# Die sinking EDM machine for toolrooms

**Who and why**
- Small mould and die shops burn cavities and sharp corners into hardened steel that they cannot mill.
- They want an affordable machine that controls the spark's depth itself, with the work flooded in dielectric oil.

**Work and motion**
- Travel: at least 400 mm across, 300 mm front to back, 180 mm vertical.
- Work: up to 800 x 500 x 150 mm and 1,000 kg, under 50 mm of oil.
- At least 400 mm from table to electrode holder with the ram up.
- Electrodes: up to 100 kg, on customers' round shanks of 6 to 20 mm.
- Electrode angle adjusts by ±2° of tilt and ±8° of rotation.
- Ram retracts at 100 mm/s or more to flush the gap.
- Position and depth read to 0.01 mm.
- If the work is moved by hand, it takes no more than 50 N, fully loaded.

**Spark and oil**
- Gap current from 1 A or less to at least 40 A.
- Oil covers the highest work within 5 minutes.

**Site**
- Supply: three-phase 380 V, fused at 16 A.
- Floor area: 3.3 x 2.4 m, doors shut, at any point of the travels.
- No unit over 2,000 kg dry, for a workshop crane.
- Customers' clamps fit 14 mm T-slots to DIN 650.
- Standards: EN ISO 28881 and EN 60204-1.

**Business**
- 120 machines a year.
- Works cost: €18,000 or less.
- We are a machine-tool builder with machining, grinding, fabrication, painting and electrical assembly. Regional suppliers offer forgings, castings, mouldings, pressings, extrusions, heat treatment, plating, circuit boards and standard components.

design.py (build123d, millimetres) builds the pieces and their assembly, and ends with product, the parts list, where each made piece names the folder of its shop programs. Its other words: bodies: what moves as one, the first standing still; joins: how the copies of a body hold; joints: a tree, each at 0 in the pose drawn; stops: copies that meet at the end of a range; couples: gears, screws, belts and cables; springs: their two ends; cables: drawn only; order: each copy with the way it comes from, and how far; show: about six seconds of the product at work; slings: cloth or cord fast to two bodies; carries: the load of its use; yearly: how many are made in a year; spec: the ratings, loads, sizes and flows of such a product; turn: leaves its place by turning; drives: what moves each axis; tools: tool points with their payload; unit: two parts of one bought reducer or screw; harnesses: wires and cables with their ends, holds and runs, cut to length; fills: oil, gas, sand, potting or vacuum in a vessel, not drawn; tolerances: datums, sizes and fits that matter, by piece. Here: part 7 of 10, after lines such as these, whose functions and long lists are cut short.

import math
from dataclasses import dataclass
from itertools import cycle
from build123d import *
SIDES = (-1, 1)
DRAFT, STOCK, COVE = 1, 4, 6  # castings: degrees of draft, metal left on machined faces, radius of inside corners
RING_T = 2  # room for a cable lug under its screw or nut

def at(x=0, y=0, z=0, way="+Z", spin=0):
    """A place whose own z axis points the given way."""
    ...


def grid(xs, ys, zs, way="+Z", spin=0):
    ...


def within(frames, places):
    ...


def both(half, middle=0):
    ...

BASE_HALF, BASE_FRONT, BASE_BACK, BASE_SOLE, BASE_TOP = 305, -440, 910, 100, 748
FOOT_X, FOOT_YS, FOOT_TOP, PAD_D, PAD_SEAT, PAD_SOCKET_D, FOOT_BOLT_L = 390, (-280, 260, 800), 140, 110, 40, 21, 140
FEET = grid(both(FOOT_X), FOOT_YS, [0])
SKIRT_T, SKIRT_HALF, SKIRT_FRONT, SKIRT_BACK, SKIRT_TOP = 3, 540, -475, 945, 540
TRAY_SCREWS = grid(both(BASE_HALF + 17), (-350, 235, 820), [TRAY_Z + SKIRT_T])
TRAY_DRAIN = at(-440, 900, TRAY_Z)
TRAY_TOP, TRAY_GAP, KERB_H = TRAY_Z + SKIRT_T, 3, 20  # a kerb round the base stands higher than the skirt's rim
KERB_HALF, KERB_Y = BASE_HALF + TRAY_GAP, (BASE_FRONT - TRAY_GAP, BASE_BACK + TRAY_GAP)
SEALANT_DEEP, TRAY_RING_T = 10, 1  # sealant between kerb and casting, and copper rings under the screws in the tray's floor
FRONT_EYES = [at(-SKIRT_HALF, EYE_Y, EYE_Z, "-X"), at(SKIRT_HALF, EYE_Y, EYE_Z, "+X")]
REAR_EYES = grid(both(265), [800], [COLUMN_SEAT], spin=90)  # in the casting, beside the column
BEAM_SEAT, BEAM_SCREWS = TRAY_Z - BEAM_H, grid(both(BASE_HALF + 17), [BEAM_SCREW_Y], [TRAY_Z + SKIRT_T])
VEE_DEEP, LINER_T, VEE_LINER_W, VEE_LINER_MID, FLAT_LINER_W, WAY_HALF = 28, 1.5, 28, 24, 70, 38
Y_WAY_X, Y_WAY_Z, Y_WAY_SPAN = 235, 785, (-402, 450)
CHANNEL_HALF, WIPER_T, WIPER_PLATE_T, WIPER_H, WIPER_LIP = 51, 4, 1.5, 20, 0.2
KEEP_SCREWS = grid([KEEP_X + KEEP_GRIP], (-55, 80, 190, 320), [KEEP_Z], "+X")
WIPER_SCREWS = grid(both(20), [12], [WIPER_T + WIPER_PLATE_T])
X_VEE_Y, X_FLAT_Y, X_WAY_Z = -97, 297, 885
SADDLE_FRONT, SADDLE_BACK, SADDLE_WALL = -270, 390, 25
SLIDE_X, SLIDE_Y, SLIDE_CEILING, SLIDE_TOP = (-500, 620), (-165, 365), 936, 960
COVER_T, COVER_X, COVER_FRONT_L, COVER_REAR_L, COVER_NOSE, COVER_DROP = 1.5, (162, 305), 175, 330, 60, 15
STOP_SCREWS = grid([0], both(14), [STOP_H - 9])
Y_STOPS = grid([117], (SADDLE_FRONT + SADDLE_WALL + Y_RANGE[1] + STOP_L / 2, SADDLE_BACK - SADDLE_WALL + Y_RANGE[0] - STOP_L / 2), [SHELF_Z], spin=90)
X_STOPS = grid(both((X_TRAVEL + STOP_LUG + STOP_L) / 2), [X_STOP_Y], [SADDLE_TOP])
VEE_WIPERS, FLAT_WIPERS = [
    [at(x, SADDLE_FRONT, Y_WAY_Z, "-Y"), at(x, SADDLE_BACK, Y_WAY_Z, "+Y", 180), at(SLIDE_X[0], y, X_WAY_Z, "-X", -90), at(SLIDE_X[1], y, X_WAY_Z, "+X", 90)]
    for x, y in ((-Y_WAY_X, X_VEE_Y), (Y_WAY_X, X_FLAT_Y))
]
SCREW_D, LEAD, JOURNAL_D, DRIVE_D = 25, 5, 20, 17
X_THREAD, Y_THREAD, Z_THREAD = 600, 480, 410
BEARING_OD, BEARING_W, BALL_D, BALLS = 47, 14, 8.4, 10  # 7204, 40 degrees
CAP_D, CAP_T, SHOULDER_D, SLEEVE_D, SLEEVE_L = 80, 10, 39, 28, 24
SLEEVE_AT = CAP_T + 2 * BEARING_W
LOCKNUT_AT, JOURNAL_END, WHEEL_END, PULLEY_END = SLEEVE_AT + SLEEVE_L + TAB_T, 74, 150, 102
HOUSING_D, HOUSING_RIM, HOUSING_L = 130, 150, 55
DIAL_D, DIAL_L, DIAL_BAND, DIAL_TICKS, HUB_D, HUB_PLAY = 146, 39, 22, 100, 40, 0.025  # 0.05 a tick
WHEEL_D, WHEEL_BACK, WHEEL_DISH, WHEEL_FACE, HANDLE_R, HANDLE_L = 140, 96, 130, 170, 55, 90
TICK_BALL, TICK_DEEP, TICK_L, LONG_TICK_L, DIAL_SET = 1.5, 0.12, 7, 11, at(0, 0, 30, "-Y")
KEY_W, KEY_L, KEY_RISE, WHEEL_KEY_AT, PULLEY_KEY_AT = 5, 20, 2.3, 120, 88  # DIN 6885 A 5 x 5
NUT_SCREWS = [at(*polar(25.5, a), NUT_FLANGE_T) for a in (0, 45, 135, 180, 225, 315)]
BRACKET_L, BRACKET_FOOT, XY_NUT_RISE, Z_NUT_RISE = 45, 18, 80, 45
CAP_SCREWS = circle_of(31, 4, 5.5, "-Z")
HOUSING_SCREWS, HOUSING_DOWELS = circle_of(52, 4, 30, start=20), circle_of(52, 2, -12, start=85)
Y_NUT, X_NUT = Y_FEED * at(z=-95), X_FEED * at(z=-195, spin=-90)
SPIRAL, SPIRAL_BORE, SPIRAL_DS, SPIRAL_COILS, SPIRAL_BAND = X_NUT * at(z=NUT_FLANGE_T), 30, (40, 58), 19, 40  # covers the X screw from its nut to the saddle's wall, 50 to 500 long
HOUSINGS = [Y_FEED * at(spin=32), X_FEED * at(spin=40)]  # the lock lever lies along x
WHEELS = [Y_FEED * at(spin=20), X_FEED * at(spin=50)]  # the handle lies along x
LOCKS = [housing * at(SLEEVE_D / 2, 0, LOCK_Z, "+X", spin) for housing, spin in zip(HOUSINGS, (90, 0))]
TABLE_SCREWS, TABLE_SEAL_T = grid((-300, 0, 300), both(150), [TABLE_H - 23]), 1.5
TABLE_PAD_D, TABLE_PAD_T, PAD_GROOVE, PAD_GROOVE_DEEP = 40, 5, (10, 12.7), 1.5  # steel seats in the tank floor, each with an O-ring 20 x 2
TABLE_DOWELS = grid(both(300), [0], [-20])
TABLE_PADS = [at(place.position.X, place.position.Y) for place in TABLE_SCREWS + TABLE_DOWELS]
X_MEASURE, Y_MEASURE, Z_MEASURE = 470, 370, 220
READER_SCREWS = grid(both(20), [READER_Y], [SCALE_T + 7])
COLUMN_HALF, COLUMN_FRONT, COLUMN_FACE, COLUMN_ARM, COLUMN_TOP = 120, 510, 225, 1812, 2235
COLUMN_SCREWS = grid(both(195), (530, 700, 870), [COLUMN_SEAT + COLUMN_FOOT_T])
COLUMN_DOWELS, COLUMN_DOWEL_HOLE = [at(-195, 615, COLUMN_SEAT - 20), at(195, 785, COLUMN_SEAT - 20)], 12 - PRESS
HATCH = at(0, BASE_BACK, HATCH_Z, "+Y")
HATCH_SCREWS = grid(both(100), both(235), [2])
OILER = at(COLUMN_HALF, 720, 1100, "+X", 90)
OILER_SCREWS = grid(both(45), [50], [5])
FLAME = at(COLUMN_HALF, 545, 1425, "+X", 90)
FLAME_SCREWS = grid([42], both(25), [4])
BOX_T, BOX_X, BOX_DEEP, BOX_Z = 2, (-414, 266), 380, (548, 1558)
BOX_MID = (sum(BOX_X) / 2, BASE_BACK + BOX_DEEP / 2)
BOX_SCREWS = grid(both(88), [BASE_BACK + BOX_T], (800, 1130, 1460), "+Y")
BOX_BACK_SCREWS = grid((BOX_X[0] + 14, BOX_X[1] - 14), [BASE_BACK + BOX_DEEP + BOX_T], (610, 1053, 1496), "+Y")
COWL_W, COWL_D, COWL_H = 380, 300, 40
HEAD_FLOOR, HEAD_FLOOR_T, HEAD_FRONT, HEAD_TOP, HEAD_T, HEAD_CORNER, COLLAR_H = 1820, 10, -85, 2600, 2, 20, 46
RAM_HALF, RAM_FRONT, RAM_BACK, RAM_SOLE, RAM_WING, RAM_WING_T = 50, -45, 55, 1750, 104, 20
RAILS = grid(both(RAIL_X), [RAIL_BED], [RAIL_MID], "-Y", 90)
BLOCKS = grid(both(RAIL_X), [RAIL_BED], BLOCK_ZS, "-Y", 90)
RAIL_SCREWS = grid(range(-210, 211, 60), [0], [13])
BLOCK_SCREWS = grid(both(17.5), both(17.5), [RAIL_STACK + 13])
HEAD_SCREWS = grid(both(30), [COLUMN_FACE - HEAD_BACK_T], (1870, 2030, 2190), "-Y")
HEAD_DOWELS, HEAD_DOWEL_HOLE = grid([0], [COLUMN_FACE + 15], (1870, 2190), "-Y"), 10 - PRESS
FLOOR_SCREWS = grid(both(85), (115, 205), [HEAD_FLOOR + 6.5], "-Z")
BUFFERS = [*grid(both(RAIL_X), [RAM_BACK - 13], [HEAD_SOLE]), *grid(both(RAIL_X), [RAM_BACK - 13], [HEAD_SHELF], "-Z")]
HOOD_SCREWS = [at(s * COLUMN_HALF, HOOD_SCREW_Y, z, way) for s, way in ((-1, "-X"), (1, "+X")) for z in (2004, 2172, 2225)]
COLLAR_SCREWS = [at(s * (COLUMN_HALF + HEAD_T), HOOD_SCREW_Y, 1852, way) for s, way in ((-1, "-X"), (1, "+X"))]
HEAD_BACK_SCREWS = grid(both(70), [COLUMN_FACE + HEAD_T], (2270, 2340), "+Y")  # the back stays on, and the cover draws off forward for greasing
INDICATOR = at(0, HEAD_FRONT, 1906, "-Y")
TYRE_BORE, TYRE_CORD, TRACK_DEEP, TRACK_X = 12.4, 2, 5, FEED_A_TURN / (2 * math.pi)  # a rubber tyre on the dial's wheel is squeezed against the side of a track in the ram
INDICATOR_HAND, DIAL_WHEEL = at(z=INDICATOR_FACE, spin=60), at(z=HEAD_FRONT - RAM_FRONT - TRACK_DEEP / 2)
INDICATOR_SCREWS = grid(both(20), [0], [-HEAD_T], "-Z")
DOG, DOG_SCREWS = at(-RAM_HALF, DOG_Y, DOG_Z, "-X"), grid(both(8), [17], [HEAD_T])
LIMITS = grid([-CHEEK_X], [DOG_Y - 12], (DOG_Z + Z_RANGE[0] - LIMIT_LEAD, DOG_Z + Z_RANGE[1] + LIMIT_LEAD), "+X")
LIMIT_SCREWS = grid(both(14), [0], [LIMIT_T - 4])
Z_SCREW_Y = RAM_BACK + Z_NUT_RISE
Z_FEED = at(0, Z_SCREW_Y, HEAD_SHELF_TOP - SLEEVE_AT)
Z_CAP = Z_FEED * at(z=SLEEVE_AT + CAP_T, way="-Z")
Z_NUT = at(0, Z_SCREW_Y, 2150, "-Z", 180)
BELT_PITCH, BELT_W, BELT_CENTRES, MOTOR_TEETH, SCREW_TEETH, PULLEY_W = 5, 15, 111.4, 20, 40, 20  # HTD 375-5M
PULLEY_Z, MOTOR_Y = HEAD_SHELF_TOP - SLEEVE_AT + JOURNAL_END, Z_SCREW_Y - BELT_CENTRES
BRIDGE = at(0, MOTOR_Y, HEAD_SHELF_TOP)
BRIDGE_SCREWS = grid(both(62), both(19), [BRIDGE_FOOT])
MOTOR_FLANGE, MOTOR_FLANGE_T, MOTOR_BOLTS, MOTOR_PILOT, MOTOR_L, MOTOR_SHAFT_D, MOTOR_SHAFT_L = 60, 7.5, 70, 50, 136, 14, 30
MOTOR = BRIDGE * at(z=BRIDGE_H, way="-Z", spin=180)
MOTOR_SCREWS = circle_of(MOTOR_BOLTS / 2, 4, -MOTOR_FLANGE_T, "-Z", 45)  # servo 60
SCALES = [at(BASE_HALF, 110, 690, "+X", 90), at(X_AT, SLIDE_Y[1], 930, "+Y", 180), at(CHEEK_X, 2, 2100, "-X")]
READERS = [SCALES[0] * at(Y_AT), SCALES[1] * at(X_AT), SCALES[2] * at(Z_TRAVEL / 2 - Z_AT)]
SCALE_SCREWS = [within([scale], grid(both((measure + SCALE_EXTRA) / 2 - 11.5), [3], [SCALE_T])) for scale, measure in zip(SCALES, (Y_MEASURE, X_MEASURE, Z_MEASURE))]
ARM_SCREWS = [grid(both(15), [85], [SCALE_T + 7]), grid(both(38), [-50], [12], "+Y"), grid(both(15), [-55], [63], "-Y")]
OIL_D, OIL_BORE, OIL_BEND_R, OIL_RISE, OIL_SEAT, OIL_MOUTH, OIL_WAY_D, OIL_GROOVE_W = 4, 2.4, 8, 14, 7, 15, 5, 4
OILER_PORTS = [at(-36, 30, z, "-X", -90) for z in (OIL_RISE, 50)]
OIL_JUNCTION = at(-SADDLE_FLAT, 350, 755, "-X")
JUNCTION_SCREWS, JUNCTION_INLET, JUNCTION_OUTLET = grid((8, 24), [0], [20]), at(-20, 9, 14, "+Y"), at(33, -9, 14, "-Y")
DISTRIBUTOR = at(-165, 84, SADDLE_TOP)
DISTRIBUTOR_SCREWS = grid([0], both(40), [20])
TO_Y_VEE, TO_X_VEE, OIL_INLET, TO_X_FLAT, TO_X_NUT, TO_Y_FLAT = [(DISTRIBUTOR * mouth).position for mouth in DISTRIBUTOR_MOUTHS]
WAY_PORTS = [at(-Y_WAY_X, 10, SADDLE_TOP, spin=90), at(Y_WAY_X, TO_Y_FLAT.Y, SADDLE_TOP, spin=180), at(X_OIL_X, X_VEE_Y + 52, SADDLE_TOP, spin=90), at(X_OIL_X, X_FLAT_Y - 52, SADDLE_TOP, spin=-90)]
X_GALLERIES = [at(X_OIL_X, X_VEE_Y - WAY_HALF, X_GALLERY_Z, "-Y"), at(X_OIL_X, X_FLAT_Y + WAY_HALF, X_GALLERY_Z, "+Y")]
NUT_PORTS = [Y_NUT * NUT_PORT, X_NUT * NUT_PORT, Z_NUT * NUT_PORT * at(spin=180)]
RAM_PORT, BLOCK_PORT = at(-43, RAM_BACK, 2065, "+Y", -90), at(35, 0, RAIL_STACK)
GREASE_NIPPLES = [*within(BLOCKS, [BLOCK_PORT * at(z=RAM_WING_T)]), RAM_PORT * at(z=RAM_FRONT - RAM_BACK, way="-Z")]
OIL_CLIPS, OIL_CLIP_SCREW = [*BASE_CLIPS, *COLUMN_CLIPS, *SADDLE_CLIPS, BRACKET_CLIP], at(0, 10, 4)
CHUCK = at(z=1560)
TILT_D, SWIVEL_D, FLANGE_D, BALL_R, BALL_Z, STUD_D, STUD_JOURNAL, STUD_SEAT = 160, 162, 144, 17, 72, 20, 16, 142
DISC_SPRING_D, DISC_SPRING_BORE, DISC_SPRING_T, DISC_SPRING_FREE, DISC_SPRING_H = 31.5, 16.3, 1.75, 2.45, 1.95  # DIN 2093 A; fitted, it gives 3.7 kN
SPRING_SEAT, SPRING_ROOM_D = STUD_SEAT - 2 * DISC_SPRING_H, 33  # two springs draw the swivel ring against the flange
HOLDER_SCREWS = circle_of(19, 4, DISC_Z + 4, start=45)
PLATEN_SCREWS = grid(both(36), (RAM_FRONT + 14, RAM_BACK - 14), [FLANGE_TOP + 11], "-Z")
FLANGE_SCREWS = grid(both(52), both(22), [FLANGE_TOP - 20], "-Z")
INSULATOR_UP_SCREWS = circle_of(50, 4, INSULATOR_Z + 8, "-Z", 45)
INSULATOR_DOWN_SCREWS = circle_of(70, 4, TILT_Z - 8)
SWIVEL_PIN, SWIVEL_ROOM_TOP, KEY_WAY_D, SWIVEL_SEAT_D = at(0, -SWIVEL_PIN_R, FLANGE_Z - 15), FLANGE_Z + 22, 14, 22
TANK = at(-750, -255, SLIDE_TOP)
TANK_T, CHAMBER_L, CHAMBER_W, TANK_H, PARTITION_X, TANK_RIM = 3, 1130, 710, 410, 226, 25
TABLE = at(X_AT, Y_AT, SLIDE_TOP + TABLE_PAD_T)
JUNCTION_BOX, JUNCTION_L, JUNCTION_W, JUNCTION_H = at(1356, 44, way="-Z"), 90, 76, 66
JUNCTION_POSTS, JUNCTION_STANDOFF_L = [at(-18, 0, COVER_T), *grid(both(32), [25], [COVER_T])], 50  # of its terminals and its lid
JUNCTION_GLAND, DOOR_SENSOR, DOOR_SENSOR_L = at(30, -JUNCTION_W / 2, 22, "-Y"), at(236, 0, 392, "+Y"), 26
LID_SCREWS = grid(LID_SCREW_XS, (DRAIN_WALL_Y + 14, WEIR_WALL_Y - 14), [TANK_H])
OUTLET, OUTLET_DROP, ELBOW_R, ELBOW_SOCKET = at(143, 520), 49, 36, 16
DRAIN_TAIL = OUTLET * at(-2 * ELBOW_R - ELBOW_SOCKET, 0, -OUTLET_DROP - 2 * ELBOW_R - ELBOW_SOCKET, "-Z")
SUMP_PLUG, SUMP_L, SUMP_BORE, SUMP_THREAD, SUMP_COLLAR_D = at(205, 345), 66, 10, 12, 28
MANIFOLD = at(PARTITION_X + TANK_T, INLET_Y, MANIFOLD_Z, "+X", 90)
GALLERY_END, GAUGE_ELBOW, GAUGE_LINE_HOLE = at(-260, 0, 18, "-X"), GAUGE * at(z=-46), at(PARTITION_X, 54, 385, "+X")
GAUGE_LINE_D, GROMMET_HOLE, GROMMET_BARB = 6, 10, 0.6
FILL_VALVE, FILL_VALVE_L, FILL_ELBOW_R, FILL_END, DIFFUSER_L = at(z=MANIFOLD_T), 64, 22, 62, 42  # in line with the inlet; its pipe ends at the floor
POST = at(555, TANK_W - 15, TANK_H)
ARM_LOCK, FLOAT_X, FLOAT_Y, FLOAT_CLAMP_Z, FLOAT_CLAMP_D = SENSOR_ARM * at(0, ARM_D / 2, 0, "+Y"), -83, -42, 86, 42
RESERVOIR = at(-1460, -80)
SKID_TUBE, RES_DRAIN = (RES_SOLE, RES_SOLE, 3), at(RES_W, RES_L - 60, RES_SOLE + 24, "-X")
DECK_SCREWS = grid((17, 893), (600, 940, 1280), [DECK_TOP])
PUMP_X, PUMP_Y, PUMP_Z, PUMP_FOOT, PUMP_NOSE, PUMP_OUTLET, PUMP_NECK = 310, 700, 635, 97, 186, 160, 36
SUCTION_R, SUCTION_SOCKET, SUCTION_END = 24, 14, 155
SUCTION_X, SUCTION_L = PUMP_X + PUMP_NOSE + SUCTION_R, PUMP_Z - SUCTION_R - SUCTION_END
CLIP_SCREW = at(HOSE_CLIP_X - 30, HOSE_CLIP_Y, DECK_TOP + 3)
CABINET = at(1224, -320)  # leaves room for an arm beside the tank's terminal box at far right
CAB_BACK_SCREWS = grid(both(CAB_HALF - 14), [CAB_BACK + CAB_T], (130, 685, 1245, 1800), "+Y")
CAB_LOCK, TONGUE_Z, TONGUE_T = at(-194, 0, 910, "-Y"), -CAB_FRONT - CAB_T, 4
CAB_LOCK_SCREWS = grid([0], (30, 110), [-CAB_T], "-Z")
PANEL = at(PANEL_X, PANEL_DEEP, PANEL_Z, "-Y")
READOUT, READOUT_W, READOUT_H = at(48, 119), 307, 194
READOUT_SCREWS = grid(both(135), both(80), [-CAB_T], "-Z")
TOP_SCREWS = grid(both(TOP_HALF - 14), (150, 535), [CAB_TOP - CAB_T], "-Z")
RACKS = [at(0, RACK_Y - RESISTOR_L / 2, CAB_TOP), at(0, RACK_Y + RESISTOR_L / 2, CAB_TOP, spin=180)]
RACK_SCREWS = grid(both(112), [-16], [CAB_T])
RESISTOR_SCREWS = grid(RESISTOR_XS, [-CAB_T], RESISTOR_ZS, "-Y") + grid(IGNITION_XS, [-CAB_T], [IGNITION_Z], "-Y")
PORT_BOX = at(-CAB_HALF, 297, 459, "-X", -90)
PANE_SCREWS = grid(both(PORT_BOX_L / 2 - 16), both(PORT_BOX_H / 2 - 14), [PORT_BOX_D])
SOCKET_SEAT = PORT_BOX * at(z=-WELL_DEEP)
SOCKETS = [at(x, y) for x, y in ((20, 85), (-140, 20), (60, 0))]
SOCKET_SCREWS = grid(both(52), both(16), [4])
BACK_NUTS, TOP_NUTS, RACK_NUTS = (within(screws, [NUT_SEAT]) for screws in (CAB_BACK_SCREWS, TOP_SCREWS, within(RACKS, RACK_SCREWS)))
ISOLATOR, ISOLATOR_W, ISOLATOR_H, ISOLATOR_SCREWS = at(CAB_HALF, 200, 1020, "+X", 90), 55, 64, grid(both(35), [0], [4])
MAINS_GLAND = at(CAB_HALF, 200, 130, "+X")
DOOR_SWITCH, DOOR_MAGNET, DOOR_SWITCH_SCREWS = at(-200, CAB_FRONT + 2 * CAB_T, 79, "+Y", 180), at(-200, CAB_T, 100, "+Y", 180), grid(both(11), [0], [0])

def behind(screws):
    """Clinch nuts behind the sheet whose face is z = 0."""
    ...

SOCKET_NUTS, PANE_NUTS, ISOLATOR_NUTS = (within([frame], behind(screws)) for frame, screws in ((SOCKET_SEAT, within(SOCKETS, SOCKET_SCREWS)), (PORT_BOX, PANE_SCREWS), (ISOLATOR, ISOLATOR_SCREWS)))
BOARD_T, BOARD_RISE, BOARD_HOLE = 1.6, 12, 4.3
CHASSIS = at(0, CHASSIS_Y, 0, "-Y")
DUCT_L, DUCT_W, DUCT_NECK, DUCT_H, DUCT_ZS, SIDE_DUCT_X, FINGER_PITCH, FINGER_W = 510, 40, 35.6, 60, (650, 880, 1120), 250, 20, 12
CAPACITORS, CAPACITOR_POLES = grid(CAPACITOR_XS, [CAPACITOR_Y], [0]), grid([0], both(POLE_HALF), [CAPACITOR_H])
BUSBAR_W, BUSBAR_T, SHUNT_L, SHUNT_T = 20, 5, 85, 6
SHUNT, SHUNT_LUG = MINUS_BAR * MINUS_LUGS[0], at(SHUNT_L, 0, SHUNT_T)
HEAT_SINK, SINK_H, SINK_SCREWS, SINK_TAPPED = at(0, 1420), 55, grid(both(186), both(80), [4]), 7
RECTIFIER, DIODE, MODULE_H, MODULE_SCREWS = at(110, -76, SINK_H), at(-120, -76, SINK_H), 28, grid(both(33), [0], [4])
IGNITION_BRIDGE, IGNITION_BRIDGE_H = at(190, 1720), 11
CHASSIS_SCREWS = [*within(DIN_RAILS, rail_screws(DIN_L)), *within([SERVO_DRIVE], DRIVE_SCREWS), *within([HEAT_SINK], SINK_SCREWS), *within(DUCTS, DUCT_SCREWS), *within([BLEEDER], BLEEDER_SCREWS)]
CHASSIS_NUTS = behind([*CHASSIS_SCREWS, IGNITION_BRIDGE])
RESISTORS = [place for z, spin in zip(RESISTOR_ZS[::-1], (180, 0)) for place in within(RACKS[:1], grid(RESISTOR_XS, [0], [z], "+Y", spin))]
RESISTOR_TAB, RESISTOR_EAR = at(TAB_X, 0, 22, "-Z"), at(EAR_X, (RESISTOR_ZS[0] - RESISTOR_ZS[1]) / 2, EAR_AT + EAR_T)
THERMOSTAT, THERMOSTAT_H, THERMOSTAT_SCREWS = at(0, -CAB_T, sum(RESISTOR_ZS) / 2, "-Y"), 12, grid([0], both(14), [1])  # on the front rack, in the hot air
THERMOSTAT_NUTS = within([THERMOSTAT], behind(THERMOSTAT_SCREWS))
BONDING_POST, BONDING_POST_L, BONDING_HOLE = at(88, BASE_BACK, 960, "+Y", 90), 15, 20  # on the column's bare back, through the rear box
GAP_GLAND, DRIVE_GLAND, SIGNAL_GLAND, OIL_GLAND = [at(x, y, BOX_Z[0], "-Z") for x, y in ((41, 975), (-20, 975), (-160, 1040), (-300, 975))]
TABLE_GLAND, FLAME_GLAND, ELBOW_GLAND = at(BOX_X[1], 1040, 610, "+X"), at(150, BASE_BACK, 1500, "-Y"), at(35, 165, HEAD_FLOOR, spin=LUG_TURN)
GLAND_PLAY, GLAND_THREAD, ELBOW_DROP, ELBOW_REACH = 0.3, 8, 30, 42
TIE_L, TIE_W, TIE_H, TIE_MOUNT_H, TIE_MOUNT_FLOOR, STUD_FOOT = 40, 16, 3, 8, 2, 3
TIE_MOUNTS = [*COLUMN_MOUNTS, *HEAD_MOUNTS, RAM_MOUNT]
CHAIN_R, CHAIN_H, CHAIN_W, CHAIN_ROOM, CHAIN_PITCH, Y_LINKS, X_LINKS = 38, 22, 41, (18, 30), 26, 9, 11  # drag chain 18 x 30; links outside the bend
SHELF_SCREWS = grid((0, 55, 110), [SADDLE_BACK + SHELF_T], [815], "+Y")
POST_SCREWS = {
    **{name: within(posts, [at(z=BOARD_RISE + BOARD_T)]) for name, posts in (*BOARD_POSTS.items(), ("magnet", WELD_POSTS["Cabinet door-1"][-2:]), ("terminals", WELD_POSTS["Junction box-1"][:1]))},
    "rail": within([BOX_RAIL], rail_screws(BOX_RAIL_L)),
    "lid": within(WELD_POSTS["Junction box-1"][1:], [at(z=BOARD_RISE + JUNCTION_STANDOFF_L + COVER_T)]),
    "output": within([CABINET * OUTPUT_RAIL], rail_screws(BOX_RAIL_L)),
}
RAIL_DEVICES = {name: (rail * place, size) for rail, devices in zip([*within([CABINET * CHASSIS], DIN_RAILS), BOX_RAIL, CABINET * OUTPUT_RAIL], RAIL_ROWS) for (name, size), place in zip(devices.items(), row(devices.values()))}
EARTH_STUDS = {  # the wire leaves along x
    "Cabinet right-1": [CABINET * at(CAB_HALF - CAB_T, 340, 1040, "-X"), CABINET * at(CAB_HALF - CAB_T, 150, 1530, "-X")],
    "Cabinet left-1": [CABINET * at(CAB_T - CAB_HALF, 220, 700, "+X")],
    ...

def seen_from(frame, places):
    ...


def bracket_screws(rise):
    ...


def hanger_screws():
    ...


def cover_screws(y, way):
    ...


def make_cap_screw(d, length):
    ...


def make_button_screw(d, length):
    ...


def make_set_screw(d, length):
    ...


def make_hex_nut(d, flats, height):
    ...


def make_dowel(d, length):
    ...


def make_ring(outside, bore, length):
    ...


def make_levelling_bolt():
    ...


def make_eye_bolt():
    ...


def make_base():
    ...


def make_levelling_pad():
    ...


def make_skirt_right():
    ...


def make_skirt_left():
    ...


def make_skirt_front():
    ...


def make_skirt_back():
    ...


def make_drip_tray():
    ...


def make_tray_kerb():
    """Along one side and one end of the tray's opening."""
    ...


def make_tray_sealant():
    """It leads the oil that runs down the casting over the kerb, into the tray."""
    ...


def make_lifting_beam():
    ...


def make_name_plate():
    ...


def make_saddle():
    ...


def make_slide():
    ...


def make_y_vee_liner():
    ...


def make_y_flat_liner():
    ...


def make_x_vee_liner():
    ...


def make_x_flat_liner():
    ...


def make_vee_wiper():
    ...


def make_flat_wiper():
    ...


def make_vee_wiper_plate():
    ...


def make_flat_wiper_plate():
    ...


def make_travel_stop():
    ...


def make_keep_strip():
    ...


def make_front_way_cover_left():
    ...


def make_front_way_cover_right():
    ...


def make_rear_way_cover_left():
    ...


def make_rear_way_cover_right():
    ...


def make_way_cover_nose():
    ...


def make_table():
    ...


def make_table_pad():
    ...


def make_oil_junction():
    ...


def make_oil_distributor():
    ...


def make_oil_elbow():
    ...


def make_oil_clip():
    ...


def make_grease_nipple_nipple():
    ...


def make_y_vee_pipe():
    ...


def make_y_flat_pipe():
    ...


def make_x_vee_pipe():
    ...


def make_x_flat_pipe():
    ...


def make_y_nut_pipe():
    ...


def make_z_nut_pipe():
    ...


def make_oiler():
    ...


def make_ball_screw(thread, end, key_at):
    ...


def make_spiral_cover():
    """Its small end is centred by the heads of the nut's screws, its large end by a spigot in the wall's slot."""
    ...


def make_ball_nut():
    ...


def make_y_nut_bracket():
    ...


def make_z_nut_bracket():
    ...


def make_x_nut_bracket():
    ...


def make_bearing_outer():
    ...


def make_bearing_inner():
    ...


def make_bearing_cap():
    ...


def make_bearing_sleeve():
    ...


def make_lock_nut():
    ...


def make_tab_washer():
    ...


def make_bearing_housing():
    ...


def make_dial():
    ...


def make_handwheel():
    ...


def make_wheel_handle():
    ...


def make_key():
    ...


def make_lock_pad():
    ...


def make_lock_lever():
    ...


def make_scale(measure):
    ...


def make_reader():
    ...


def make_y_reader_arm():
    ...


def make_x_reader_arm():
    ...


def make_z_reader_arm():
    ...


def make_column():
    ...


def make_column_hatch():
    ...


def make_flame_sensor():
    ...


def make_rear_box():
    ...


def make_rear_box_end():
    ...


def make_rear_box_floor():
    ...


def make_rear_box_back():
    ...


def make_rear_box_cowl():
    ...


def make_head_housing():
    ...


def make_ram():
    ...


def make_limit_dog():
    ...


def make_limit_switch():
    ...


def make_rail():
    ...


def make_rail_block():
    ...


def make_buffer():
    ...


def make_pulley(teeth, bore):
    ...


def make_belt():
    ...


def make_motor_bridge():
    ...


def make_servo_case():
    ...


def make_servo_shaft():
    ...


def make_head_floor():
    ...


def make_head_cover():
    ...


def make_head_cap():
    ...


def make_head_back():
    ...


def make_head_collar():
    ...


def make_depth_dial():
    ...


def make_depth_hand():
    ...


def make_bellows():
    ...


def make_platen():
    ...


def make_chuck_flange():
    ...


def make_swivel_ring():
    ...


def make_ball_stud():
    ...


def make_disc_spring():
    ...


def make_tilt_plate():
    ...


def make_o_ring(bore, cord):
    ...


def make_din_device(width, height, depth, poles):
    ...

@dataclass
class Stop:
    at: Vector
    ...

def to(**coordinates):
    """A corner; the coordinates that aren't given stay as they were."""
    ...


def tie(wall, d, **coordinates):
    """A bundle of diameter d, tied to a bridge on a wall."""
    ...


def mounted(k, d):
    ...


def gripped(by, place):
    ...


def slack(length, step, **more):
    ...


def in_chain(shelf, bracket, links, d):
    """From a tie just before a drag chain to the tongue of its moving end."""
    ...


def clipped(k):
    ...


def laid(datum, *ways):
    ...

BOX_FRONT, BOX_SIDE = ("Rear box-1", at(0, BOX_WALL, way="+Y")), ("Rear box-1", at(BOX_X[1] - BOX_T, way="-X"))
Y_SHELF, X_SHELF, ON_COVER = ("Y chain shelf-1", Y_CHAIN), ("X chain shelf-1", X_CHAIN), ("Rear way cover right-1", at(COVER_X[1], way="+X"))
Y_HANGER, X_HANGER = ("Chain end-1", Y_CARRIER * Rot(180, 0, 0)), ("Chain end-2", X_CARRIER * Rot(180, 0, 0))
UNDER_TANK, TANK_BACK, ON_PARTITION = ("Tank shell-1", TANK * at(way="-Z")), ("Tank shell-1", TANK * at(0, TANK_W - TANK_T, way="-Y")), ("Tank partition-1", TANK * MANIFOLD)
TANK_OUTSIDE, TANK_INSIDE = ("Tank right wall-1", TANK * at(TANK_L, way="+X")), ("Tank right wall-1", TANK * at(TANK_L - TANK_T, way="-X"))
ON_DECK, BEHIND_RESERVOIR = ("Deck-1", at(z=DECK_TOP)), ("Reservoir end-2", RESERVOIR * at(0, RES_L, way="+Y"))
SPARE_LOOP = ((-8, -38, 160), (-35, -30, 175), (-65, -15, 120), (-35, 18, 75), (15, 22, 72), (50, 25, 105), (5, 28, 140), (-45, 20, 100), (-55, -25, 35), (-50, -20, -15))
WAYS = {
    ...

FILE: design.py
    "Head loom": laid(
        at(),
        [
            "motor terminals", to(z=850), to(x=18, y=923, z=910), tie(BOX_FRONT, 13, z=960), tie(BOX_FRONT, 13, z=1060), to(z=1160), to(x=10, y=985, z=1220), to(z=1300), to(y=800), to(z=1500), to(x=87, z=1660),
            mounted(1, 16.5), mounted(2, 16.5), to(z=2110), to(x=0, y=400), to(y=166), to(z=2525), "motor",
        ],
        ["encoder", to(y=166), to(z=2440)], ["electrode terminal", to(z=860), to(y=923, z=910)],
        ["junction J4", to(y=1010), to(x=-230, z=1105), to(y=921), tie(BOX_FRONT, 8, x=-175), to(x=18), to(z=1160)], ["junction J5", to(y=1010), to(x=-160, z=1105), to(y=921), to(x=-115)],
        *[[f"junction {ref}", to(y=980), to(z=1105), to(y=921)] for ref in ("J6", "J7")],
        ["low end", to(z=2010), to(x=-96, y=-44, z=2040), mounted(7, 3.5), mounted(6, 6.5), to(z=2290), to(y=-60, z=2312), to(z=2372), mounted(4, 6.5), to(y=166), to(x=0, z=2390)],
        ["top end", to(z=2225), to(x=-95, y=-44, z=2250), to(z=2270)],
        [
            "z reader", to(z=2255), to(x=68, y=-56), to(x=24), mounted(9, 4.4), to(x=60, y=-55, z=1995), slack(470, mounted(8, 4.4)),
            to(z=2290), to(y=-62, z=2315), to(z=2371), mounted(5, 4.4), to(y=105), to(x=55, y=166, z=2440), to(x=0), to(z=2390),
        ],
        [
            "electrode", Stop((ELBOW_GLAND * at(190, 0, -150)).position), slack(540, gripped("Elbow gland-1", ELBOW_GLAND * at(ELBOW_REACH - 6, 0, -ELBOW_DROP, "-X"))),
            Stop((ELBOW_GLAND * at(z=-ELBOW_DROP)).position), to(z=1900), to(x=0, y=166, z=2000), to(z=2110), to(y=230),
        ],
    ),
    "Table loom": laid(
        at(),
        [
            "table terminals", to(z=870), to(y=1040), to(x=254), tie(BOX_SIDE, 16, z=800), to(z=760), to(x=200, z=680), to(z=610), gripped("Table gland-1", TABLE_GLAND * at(z=15)), to(x=365),
            *[tie(Y_SHELF, 16, y=y) for y in (860, 580)], *in_chain(Y_SHELF, Y_HANGER, Y_LINKS, 16), to(y=520), to(z=860), to(y=434),
            *in_chain(X_SHELF, X_HANGER, X_LINKS, 14.5), to(x=450), to(x=490, z=950), tie(UNDER_TANK, 13.7, x=540), to(x=626), to(z=995), tie(TANK_OUTSIDE, 13.7, y=370), to(y=300),
            tie(TANK_OUTSIDE, 14.3, z=1050), tie(TANK_OUTSIDE, 12, z=1310), to(z=1380), to(x=572), to(z=1310), to(x=600, z=1260), tie(TANK_INSIDE, 10.5, z=1220), tie(TANK_INSIDE, 10.5, z=1050), to(z=1000), to(x=469), "table",
        ],
        ["junction J2", to(y=1040), to(z=870), to(x=85)], ["junction J3", to(y=1040), to(z=870), to(x=10)], ["junction J9", to(y=1040), to(x=5, z=980), to(z=870), to(x=85)],
        ["y reader", to(y=295), to(x=334, y=335), to(y=365, z=700), to(x=311, y=400, z=770), tie(ON_COVER, 4.4, y=440), to(y=485), to(x=365, y=520)],
        ["x reader", to(x=60), to(x=130, y=404, z=855), tie(X_SHELF, 4.4, x=160), tie(X_SHELF, 4.4, x=260), to(x=365), to(y=480, z=860)],
        ["tank earth", to(z=1150), to(y=300, z=1100)],
        [
            "tank terminals", to(x=636), gripped("Sensor gland-2", TANK * JUNCTION_BOX * JUNCTION_GLAND * at(z=14)), to(y=-140), to(x=620, y=-90, z=995),
            tie(TANK_OUTSIDE, 8.3, y=-50), tie(TANK_OUTSIDE, 8.3, y=200), to(y=300),
        ],
        [
            "door sensor", tie(ON_PARTITION, 3.5, y=-130), to(y=-95), to(y=-55, z=1329), tie(ON_PARTITION, 3.5, y=70), to(y=100), to(y=135, z=1352), tie(ON_PARTITION, 3.5, y=340), to(y=452), tie(TANK_BACK, 3.5, x=-370),
            *[tie(TANK_BACK, 7, x=x) for x in (-270, 10, 290, 560)], to(x=602), tie(TANK_INSIDE, 7, y=380), to(x=572, y=300),
        ],
        ["float switch", *[Stop((TANK * POST * at(FLOAT_X + x, y, z)).position) for x, y, z in SPARE_LOOP], slack(610, to(x=-310, y=452, z=1352))],
    ),
    "Oil loom": laid(
        at(),
        [
            "pump terminals", to(z=850), to(x=-130, y=919), tie(BOX_FRONT, 7, x=-190), to(x=-300), tie(BOX_FRONT, 10, z=760), to(z=720), to(y=975, z=630), gripped("Small gland-4", OIL_GLAND * at(z=15)), to(z=440),
            to(x=-500, y=1268), *[tie(BEHIND_RESERVOIR, 10, x=x) for x in (-600, -860, -1120)], to(x=-1175), to(z=532), tie(ON_DECK, 10, y=1200), tie(ON_DECK, 10, y=1010), tie(ON_DECK, 7, y=800), to(y=740), to(z=731), "pump",
        ],
        ["junction J10", to(y=980), to(x=-260), to(y=918, z=960), tie(BOX_FRONT, 4.2, z=910), to(z=850)],
        ["pressure switch", to(y=965), to(z=529), tie(ON_DECK, 4.2, x=-1060), to(x=-1175)],
    ),
    # Way oil: round the column and in a bow that follows the saddle; up through the saddle's wing; and in a loop that rolls under the slide
    "Oiler tube": laid(at(), [
        "junction in", to(x=-335, y=520, z=760), to(x=-350, y=700, z=850), to(x=-260, y=760, z=990), to(x=-150, y=650), slack(850, clipped(5)),
        to(y=505, z=834), to(x=-70, y=478, z=810), to(x=70), to(x=COLUMN_HALF + OIL_RISE, y=505, z=834), clipped(4), to(y=600, z=948), to(x=165, y=680, z=1050), "oiler",
    ]),
    "Distributor tube": laid(at(), ["junction out", to(y=290), to(x=-345, y=200), to(y=OIL_INLET.Y), to(z=OIL_INLET.Z + 10), to(x=-280), to(x=-240, z=OIL_INLET.Z), "distributor in"]),
    "X nut tube": laid(at(), [
        "distributor out", to(x=-100), to(x=-60, z=878), to(x=0, y=132), to(x=55, z=TO_X_NUT.Z), clipped(7), to(x=295), to(x=330, y=100, z=905), to(x=295, y=70, z=924), slack(374, clipped(8)),
        to(x=170), to(y=-21, z=895), to(x=210, z=873), "x nut",
    ]),
    "Gauge tube": laid(at(), [
        "manifold", to(y=95), to(x=-515, y=50), *[tie(ON_PARTITION, GAUGE_LINE_D, y=y) for y in (10, -70)], to(y=-100), to(x=-480, y=-160, z=1345), to(y=-201),
        gripped("Gauge line grommet-1", TANK * GAUGE_LINE_HOLE * at(z=TANK_T / 2, way="-Z")), to(x=-570), to(x=-630, z=1295), "gauge",
    ]),
}


def heading(stops, k):
    """The axis along which a way passes its k-th stop."""
    legs = [b.at - a.at for a, b in zip(stops[k - 1 : k + 1], stops[k : k + 2])]
    mean = sum((leg.normalized() for leg in legs), 0.1 * legs[0].normalized())
    return max((axis.direction * s for axis in (Axis.X, Axis.Y, Axis.Z) for s in SIDES), key=mean.dot)


def crossings(frame, y):
    """The x at which ways pass a duct's wall."""
    legs = [seen_from(frame, [Location(a.at), Location(b.at)]) for name in ("Power loom", "Control loom") for stops in WAYS[name] for a, b in zip(stops, stops[1:])]
    points = [a + (b - a) * ((y - a.Y) / (b.Y - a.Y)) for a, b in ([place.position for place in leg] for leg in legs) if (a.Y - y) * (b.Y - y) < 0]
    return [point.X for point in points if 0 < point.Z < DUCT_H]


TIES = [(stop, Vector(stop.hold.get("along", heading(stops, k)))) for ways in WAYS.values() for stops in ways for k, stop in enumerate(stops) if stop.face]
TIE_BRIDGES = [(stop.hold["tie"], Plane(stop.at.project_to_plane(stop.face), along, stop.face.z_dir).location) for stop, along in TIES]


# ======== Assembly


def nested(*levels):
    """Each level is a place, or a list of places, within the level before."""
    places = [at()]
    for level in levels:
        places = within(places, level if isinstance(level, list) else [level])
    return places


def placed(piece, *levels):
    return [place * piece for place in nested(*levels)]


FASTENERS = {  # stock screws and nuts that serve in several places: each use, with its places
    "Button screw M4x8": {
        "Door screw": nested(CABINET * CAB_LOCK, CAB_LOCK_SCREWS) + nested(CABINET * PANEL * READOUT, READOUT_SCREWS),
        "Door switch screw": nested(CABINET * DOOR_SWITCH, behind(DOOR_SWITCH_SCREWS)),
        "Resistor bar screw": nested(CABINET, RESISTORS, RESISTOR_EAR),
        "Thermostat screw": nested(CABINET * RACKS[0] * THERMOSTAT, THERMOSTAT_SCREWS),
        **{f"{thing} post screw": places for thing, places in POST_SCREWS.items()},
    },
    "Button screw M4x10": {"Socket screw": nested(CABINET * SOCKET_SEAT, SOCKETS, SOCKET_SCREWS), "Tie mount screw": nested(TIE_MOUNTS, at(z=TIE_MOUNT_FLOOR))},
    "Button screw M4x12": {
        "Wiper screw": nested([place for pair in zip(VEE_WIPERS, FLAT_WIPERS) for place in pair], WIPER_SCREWS),
        "Oil clip screw": nested(OIL_CLIPS, OIL_CLIP_SCREW),
        "Flame sensor screw": nested(FLAME, FLAME_SCREWS),
    },
    "Button screw M5x10": {
        "Way cover screw": cover_screws(SADDLE_FRONT, "-Y") + cover_screws(SADDLE_BACK, "+Y"),
        "Back panel screw": nested(HATCH, HATCH_SCREWS) + BOX_BACK_SCREWS + nested(CABINET, CAB_BACK_SCREWS),
        "Dog screw": nested(DOG, DOG_SCREWS),
        "Compartment screw": nested(TANK, LID_SCREWS),
        "Roof screw": nested(CABINET, TOP_SCREWS + within(RACKS, RACK_SCREWS)),
        "Port box screw": nested(CABINET * PORT_BOX, PANE_SCREWS),
        "Chassis screw": nested(CABINET * CHASSIS, CHASSIS_SCREWS),
        "Tongue screw": [CABINET * CAB_LOCK * at(z=TONGUE_Z - TONGUE_T, way="-Z")],
        "Isolator screw": nested(CABINET * ISOLATOR, ISOLATOR_SCREWS),
        "Rectifier screw": nested(CABINET * CHASSIS * HEAT_SINK, [RECTIFIER, DIODE], MODULE_SCREWS),
    },
    "Button screw M5x12": {
        "Head cover screw": HOOD_SCREWS + COLLAR_SCREWS + HEAD_BACK_SCREWS,
        "Busbar screw": nested(CABINET * CHASSIS, [*nested(CAPACITORS, CAPACITOR_POLES, at(z=BUSBAR_T)), SHUNT * at(z=SHUNT_T)]),
    },
    "Button screw M6x10": {
        "Deck screw": nested(RESERVOIR, [*DECK_SCREWS, CLIP_SCREW]),
        "Resistor screw": nested(CABINET, RACKS, RESISTOR_SCREWS),
        "Bonding screw": [BONDING_POST * at(z=BONDING_POST_L + RING_T)],
    },
    "Button screw M8x16": {"Tray screw": nested(TRAY_SCREWS, at(z=TRAY_RING_T)), "Rear box screw": BOX_SCREWS},
    "Sealing ring M12": {"Table sealing ring": nested(TABLE, TABLE_SCREWS, at(z=-TABLE_SEAL_T)), "Beam sealing ring": BEAM_SCREWS},
    "Cap screw M4x16": {"Reader screw": nested(READERS, READER_SCREWS), "Limit switch screw": nested(LIMITS, LIMIT_SCREWS)},
    "Cap screw M5x16": {
        "Arm screw": nested(READERS[1], ARM_SCREWS[1]) + nested(READERS[2], ARM_SCREWS[2]),
        "Motor screw": nested(MOTOR, MOTOR_SCREWS),
        "Ignition bridge screw": [CABINET * CHASSIS * IGNITION_BRIDGE * at(z=IGNITION_BRIDGE_H)],
    },
    "Cap screw M6x16": {
        "Oiler screw": nested(OILER, OILER_SCREWS),
        "Wheel screw": nested(WHEELS, at(z=WHEEL_END + 3)),
        "Head floor screw": FLOOR_SCREWS,
        "Insulator screw": nested(CHUCK, INSULATOR_DOWN_SCREWS + INSULATOR_UP_SCREWS),
        "Holder screw": nested(CHUCK, HOLDER_SCREWS),
        "Shelf screw": SHELF_SCREWS,
    },
    "Cap screw M6x20": {"Nut flange screw": nested([Y_NUT, X_NUT, Z_NUT], NUT_SCREWS), "Block screw": nested(BLOCKS, BLOCK_SCREWS)},
    "Cap screw M8x30": {
        "Stop screw": nested(Y_STOPS + X_STOPS, STOP_SCREWS),
        "Bracket screw": nested(Y_NUT, bracket_screws(XY_NUT_RISE)) + nested(Z_NUT, bracket_screws(Z_NUT_RISE)),
        "Keep strip screw": KEEP_SCREWS,
    },
    "Cap screw M10x30": {"Hanger screw": nested(X_NUT, hanger_screws()), "Platen screw": nested(CHUCK, PLATEN_SCREWS)},
    "Clinch nut M4": {"Socket nut": nested(CABINET, SOCKET_NUTS), "Thermostat nut": nested(CABINET * RACKS[0], THERMOSTAT_NUTS)},
    "Clinch nut M5": {
        "Rear box nut": nested(BOX_BACK_SCREWS, at(z=-2 * BOX_T, way="-Z")),
        "Cabinet nut": nested(CABINET, BACK_NUTS + RACK_NUTS + TOP_NUTS + PANE_NUTS + ISOLATOR_NUTS + nested(CHASSIS, CHASSIS_NUTS)),
    },
}


def all_uses(fastener):
    return sum(FASTENERS[fastener].values(), [])


def on_rail(name):
    places, sizes = zip(*[device for copy, device in RAIL_DEVICES.items() if copy.startswith(name)])
    return placed(make_din_device(*sizes[0]), list(places))


if __name__ == "__main__":
    feeds = [*WHEELS, Z_FEED]
    bearing_seats = grid([0], [0], (CAP_T, CAP_T + BEARING_W))
    flanks = [at(spin=a) * Rot(45, 0, 0) * at(0, VEE_LINER_MID) for a in (0, 180)]
    saddle_mid, slide_mid, cover_mid = (SADDLE_FRONT + SADDLE_BACK) / 2, sum(SLIDE_X) / 2, sum(COVER_X) / 2
    pulleys = [at(0, Z_SCREW_Y, PULLEY_Z), at(0, MOTOR_Y, PULLEY_Z, spin=90)]
    first_elbow = OUTLET * at(z=-OUTLET_DROP, way="-Z", spin=180)
    drain_hose = DRAIN_TAIL * at(z=52, spin=240)
    sumps = [TANK * SUMP_PLUG, TRAY_DRAIN, RESERVOIR * RES_DRAIN]
    suction, fill_valve = at(SUCTION_X, PUMP_Y, SUCTION_END), TANK * MANIFOLD * FILL_VALVE
    panel, chassis, port_box = CABINET * PANEL, CABINET * CHASSIS, CABINET * PORT_BOX
    sink, junction_box, on_posts, over_lug = chassis * HEAT_SINK, TANK * JUNCTION_BOX, at(z=BOARD_RISE), at(z=RING_T)
    small_glands, behind_sheet = [CABINET * MAINS_GLAND, DRIVE_GLAND, SIGNAL_GLAND, OIL_GLAND], at(z=-BOX_T, way="-Z")
    earth_studs, lid_seat = sum(EARTH_STUDS.values(), []), at(z=BOARD_RISE + JUNCTION_STANDOFF_L + COVER_T)
    assembly = Compound(children=[
        make_base(),  # Base-1
        *placed(make_levelling_pad(), FEET),  # Levelling pad
        *placed(make_levelling_bolt(), FEET, at(z=PAD_SEAT + FOOT_BOLT_L)),  # Levelling bolt
        *placed(make_hex_nut(20, 30, 18), FEET, at(z=FOOT_TOP)),  # Levelling nut
        make_drip_tray(),  # Drip tray-1
        *placed(make_tray_kerb(), at(0, sum(KERB_Y) / 2, TRAY_TOP), [at(), at(spin=180)]),  # Tray kerb
        make_tray_sealant(),  # Tray sealant-1
        make_skirt_left(),  # Skirt left-1
        make_skirt_right(),  # Skirt right-1
        at(0, SKIRT_FRONT) * make_skirt_front(),  # Skirt front-1
        at(0, SKIRT_BACK, spin=180) * make_skirt_back(),  # Skirt back-1
        make_lifting_beam(),  # Lifting beam-1
        *placed(make_cap_screw(12, 90), BEAM_SCREWS, at(z=TABLE_SEAL_T)),  # Beam screw
        *placed(make_eye_bolt(), FRONT_EYES + REAR_EYES),  # Eye bolt
        *placed(make_ring(14, 8.2, TRAY_RING_T), TRAY_SCREWS),  # Tray sealing ring
        *placed(make_name_plate(), [at(330, SKIRT_FRONT, 470, "-Y"), CABINET * at(92, 0, 1744, "-Y")]),  # Name plate
        make_saddle(),  # Saddle-1
        make_slide(),  # Slide-1
        *placed(make_y_vee_liner(), at(-Y_WAY_X, saddle_mid, Y_WAY_Z - VEE_DEEP, spin=90), flanks),  # Y vee liner
        at(Y_WAY_X, saddle_mid, Y_WAY_Z, spin=90) * make_y_flat_liner(),  # Y flat liner-1
        *placed(make_x_vee_liner(), at(slide_mid, X_VEE_Y, X_WAY_Z - VEE_DEEP), flanks),  # X vee liner
        at(slide_mid, X_FLAT_Y, X_WAY_Z) * make_x_flat_liner(),  # X flat liner-1
        *placed(make_travel_stop(), Y_STOPS + X_STOPS),  # Travel stop
        make_keep_strip(),  # Keep strip-1
        at(0, SADDLE_FRONT) * make_front_way_cover_left(),  # Front way cover left-1
        at(0, SADDLE_FRONT) * make_front_way_cover_right(),  # Front way cover right-1
        at(0, SADDLE_BACK, spin=180) * make_rear_way_cover_left(),  # Rear way cover left-1
        at(0, SADDLE_BACK, spin=180) * make_rear_way_cover_right(),  # Rear way cover right-1
        *placed(make_way_cover_nose(), grid(both(cover_mid), [SADDLE_FRONT - COVER_FRONT_L], [0])),  # Way cover nose
        *placed(make_vee_wiper(), VEE_WIPERS),  # Vee wiper
        *placed(make_flat_wiper(), FLAT_WIPERS),  # Flat wiper
        *placed(make_vee_wiper_plate(), VEE_WIPERS, at(z=WIPER_T)),  # Vee wiper plate
        *placed(make_flat_wiper_plate(), FLAT_WIPERS, at(z=WIPER_T)),  # Flat wiper plate
        OIL_JUNCTION * make_oil_junction(),  # Oil junction-1
        DISTRIBUTOR * make_oil_distributor(),  # Oil distributor-1
        *placed(make_cap_screw(5, 30), within([OIL_JUNCTION], JUNCTION_SCREWS) + within([DISTRIBUTOR], DISTRIBUTOR_SCREWS)),  # Oil block screw
        *placed(make_oil_elbow(), [*WAY_PORTS, *NUT_PORTS, RAM_PORT, OILER * OILER_PORTS[1]]),  # Oil elbow
        OILER * OILER_PORTS[0] * make_oil_elbow(),  # Metering elbow-1
        make_y_vee_pipe(),  # Y vee pipe-1
        make_y_flat_pipe(),  # Y flat pipe-1
        make_x_vee_pipe(),  # X vee pipe-1
        make_x_flat_pipe(),  # X flat pipe-1
        make_y_nut_pipe(),  # Y nut pipe-1
        make_z_nut_pipe(),  # Z nut pipe-1

        *placed(make_set_screw(6, 8), X_GALLERIES, at(z=STOCK - 0.5)),  # Gallery plug
        *placed(make_oil_clip(), OIL_CLIPS),  # Oil pipe clip
        *placed(make_grease_nipple_nipple(), GREASE_NIPPLES),  # Grease nipple
        OILER * make_oiler(),  # Oiler-1
        TABLE * make_table(),  # Table-1
        *placed(make_table_pad(), TABLE, TABLE_PADS),  # Table pad
        *placed(make_o_ring(20, 2), TABLE, TABLE_PADS, at(z=-PAD_GROOVE_DEEP / 2)),  # Table O-ring
        *placed(make_dowel(12, 40), TABLE, TABLE_DOWELS),  # Table dowel
        *placed(make_cap_screw(12, 150), TABLE, TABLE_SCREWS),  # Table screw
        WHEELS[0] * make_ball_screw(Y_THREAD, WHEEL_END - 1, WHEEL_KEY_AT),  # Y screw-1
        WHEELS[1] * make_ball_screw(X_THREAD, WHEEL_END - 1, WHEEL_KEY_AT),  # X screw-1
        Z_FEED * make_ball_screw(Z_THREAD, PULLEY_END, PULLEY_KEY_AT),  # Z screw-1
        Y_NUT * make_ball_nut(),  # Y nut-1
        X_NUT * make_ball_nut(),  # X nut-1
        SPIRAL * make_spiral_cover(),  # Spiral cover-1
        Z_NUT * make_ball_nut(),  # Z nut-1
        Y_NUT * make_y_nut_bracket(),  # Y nut bracket-1
        X_NUT * make_x_nut_bracket(),  # X nut bracket-1
        Z_NUT * make_z_nut_bracket(),  # Z nut bracket-1
        *placed(make_bearing_outer(), feeds, bearing_seats),  # Bearing outer ring
        *placed(make_bearing_inner(), feeds, bearing_seats),  # Bearing inner ring
        *placed(make_bearing_cap(), [*HOUSINGS, Z_CAP]),  # Bearing cap
        *placed(make_cap_screw(5, 12), [*HOUSINGS, Z_CAP], CAP_SCREWS),  # Bearing cap screw
        *placed(make_bearing_sleeve(), feeds, at(z=SLEEVE_AT)),  # Bearing sleeve
        *placed(make_tab_washer(), feeds, at(z=LOCKNUT_AT)),  # Tab washer
        *placed(make_lock_nut(), feeds, at(z=LOCKNUT_AT)),  # Lock nut
        *placed(make_bearing_housing(), HOUSINGS),  # Bearing housing
        *placed(make_cap_screw(8, 45), HOUSINGS, HOUSING_SCREWS),  # Housing screw
        *placed(make_dowel(6, 24), HOUSINGS, HOUSING_DOWELS),  # Housing dowel
        *placed(make_dial(), WHEELS, at(z=HOUSING_L + 1)),  # Dial
        *placed(make_set_screw(6, 20), WHEELS, at(z=HOUSING_L + 1), DIAL_SET * at(z=HUB_D / 2 - HUB_PLAY + 20)),  # Dial set screw
        *placed(make_handwheel(), WHEELS),  # Handwheel
        *placed(make_wheel_handle(), WHEELS, at(HANDLE_R, 0, WHEEL_FACE)),  # Wheel handle
        *placed(make_ring(28, 6.6, 3), WHEELS, at(z=WHEEL_END)),  # Wheel washer
        *placed(make_key(), [*within(WHEELS, [at(DRIVE_D / 2, 0, WHEEL_KEY_AT)]), Z_FEED * at(DRIVE_D / 2, 0, PULLEY_KEY_AT)]),  # Key
        *placed(make_lock_pad(), LOCKS),  # Lock pad
        *placed(make_lock_lever(), LOCKS),  # Lock lever
        SCALES[0] * make_scale(Y_MEASURE),  # Y scale-1
        SCALES[1] * make_scale(X_MEASURE),  # X scale-1
        SCALES[2] * make_scale(Z_MEASURE),  # Z scale-1
        READERS[0] * make_reader(),  # Y reader-1
        READERS[1] * make_reader(),  # X reader-1
        READERS[2] * make_reader(),  # Z reader-1
        READERS[0] * make_y_reader_arm(),  # Y reader arm-1
        READERS[1] * make_x_reader_arm(),  # X reader arm-1
        READERS[2] * make_z_reader_arm(),  # Z reader arm-1
        *placed(make_cap_screw(4, 25), sum(SCALE_SCREWS, [])),  # Scale screw
        *placed(make_cap_screw(5, 40), READERS[0], ARM_SCREWS[0]),  # Long arm screw
        make_column(),  # Column-1
        *placed(make_cap_screw(20, 65), COLUMN_SCREWS),  # Column screw
        *placed(make_dowel(12, 50), COLUMN_DOWELS),  # Column dowel
        HATCH * make_column_hatch(),  # Column hatch-1
        FLAME * make_flame_sensor(),  # Flame sensor-1
        make_rear_box(),  # Rear box-1
        at(*BOX_MID, BOX_Z[0]) * make_rear_box_floor(),  # Rear box floor-1
        at(*BOX_MID, BOX_Z[1], "-Z") * make_rear_box_end(),  # Rear box end-1
        at(0, BASE_BACK + 6 + COWL_D / 2, BOX_Z[1] + COWL_H, "-Z") * make_rear_box_cowl(),  # Rear box cowl-1
        make_rear_box_back(),  # Rear box back-1
        make_head_housing(),  # Head housing-1
        *placed(make_cap_screw(16, 50), HEAD_SCREWS),  # Head screw
        *placed(make_dowel(10, 40), HEAD_DOWELS),  # Head dowel
        *placed(make_rail(), RAILS),  # Z rail
        *placed(make_rail_block(), BLOCKS),  # Z block
        *placed(make_cap_screw(6, 25), RAILS, RAIL_SCREWS),  # Rail screw
        make_ram(),  # Ram-1
        DOG * make_limit_dog(),  # Limit dog-1
        *placed(make_limit_switch(), LIMITS),  # Limit switch
        *placed(make_buffer(), BUFFERS),  # Ram buffer
        pulleys[0] * make_pulley(SCREW_TEETH, DRIVE_D),  # Screw pulley-1
        pulleys[1] * make_pulley(MOTOR_TEETH, MOTOR_SHAFT_D),  # Motor pulley-1
        *placed(make_set_screw(4, 6), [pulley * at(0, d / 2 + 5.99, PULLEY_W + 4, "+Y") for pulley, d in zip(pulleys, (DRIVE_D, MOTOR_SHAFT_D))]),  # Pulley set screw
        at(0, MOTOR_Y, PULLEY_Z + PULLEY_W / 2) * make_belt(),  # Z belt-1
        BRIDGE * make_motor_bridge(),  # Motor bridge-1
        *placed(make_cap_screw(8, 25), BRIDGE, BRIDGE_SCREWS),  # Bridge screw
        MOTOR * make_servo_case(),  # Z motor case-1
        MOTOR * make_servo_shaft(),  # Z motor shaft-1
        make_head_floor(),  # Head floor-1
        make_head_cover(),  # Head cover-1
        at(z=HEAD_TOP) * make_head_cap(),  # Head cap-1
        make_head_back(),  # Head back-1
        make_head_collar(),  # Head collar-1
        INDICATOR * make_depth_dial(),  # Depth dial-1
        INDICATOR * INDICATOR_HAND * make_depth_hand(),  # Depth dial hand-1
        INDICATOR * DIAL_WHEEL * make_o_ring(TYRE_BORE, TYRE_CORD),  # Dial tyre-1
        *placed(make_button_screw(3, 8), INDICATOR, INDICATOR_SCREWS),  # Instrument screw
        at(z=RAM_SOLE) * make_bellows(),  # Ram bellows-1
        CHUCK * make_platen(),  # Platen-1
        CHUCK * make_chuck_flange(),  # Chuck flange-1
        *placed(make_cap_screw(8, 35), CHUCK, FLANGE_SCREWS),  # Chuck screw
        CHUCK * make_swivel_ring(),  # Swivel ring-1
        CHUCK * SWIVEL_PIN * make_dowel(10, 35),  # Swivel pin-1
        CHUCK * make_ball_stud(),  # Ball stud-1
        *placed(make_disc_spring(), CHUCK * at(z=SPRING_SEAT + DISC_SPRING_H), [at(way="-Z"), at()]),  # Disc spring
        CHUCK * at(z=STUD_SEAT) * make_ring(24, 13, 2.5),  # Stud washer-1
        CHUCK * at(z=STUD_SEAT + 2.5) * make_hex_nut(12, 18, 14.9),  # Stud nut-1
        CHUCK * make_tilt_plate(),  # Tilt plate-1
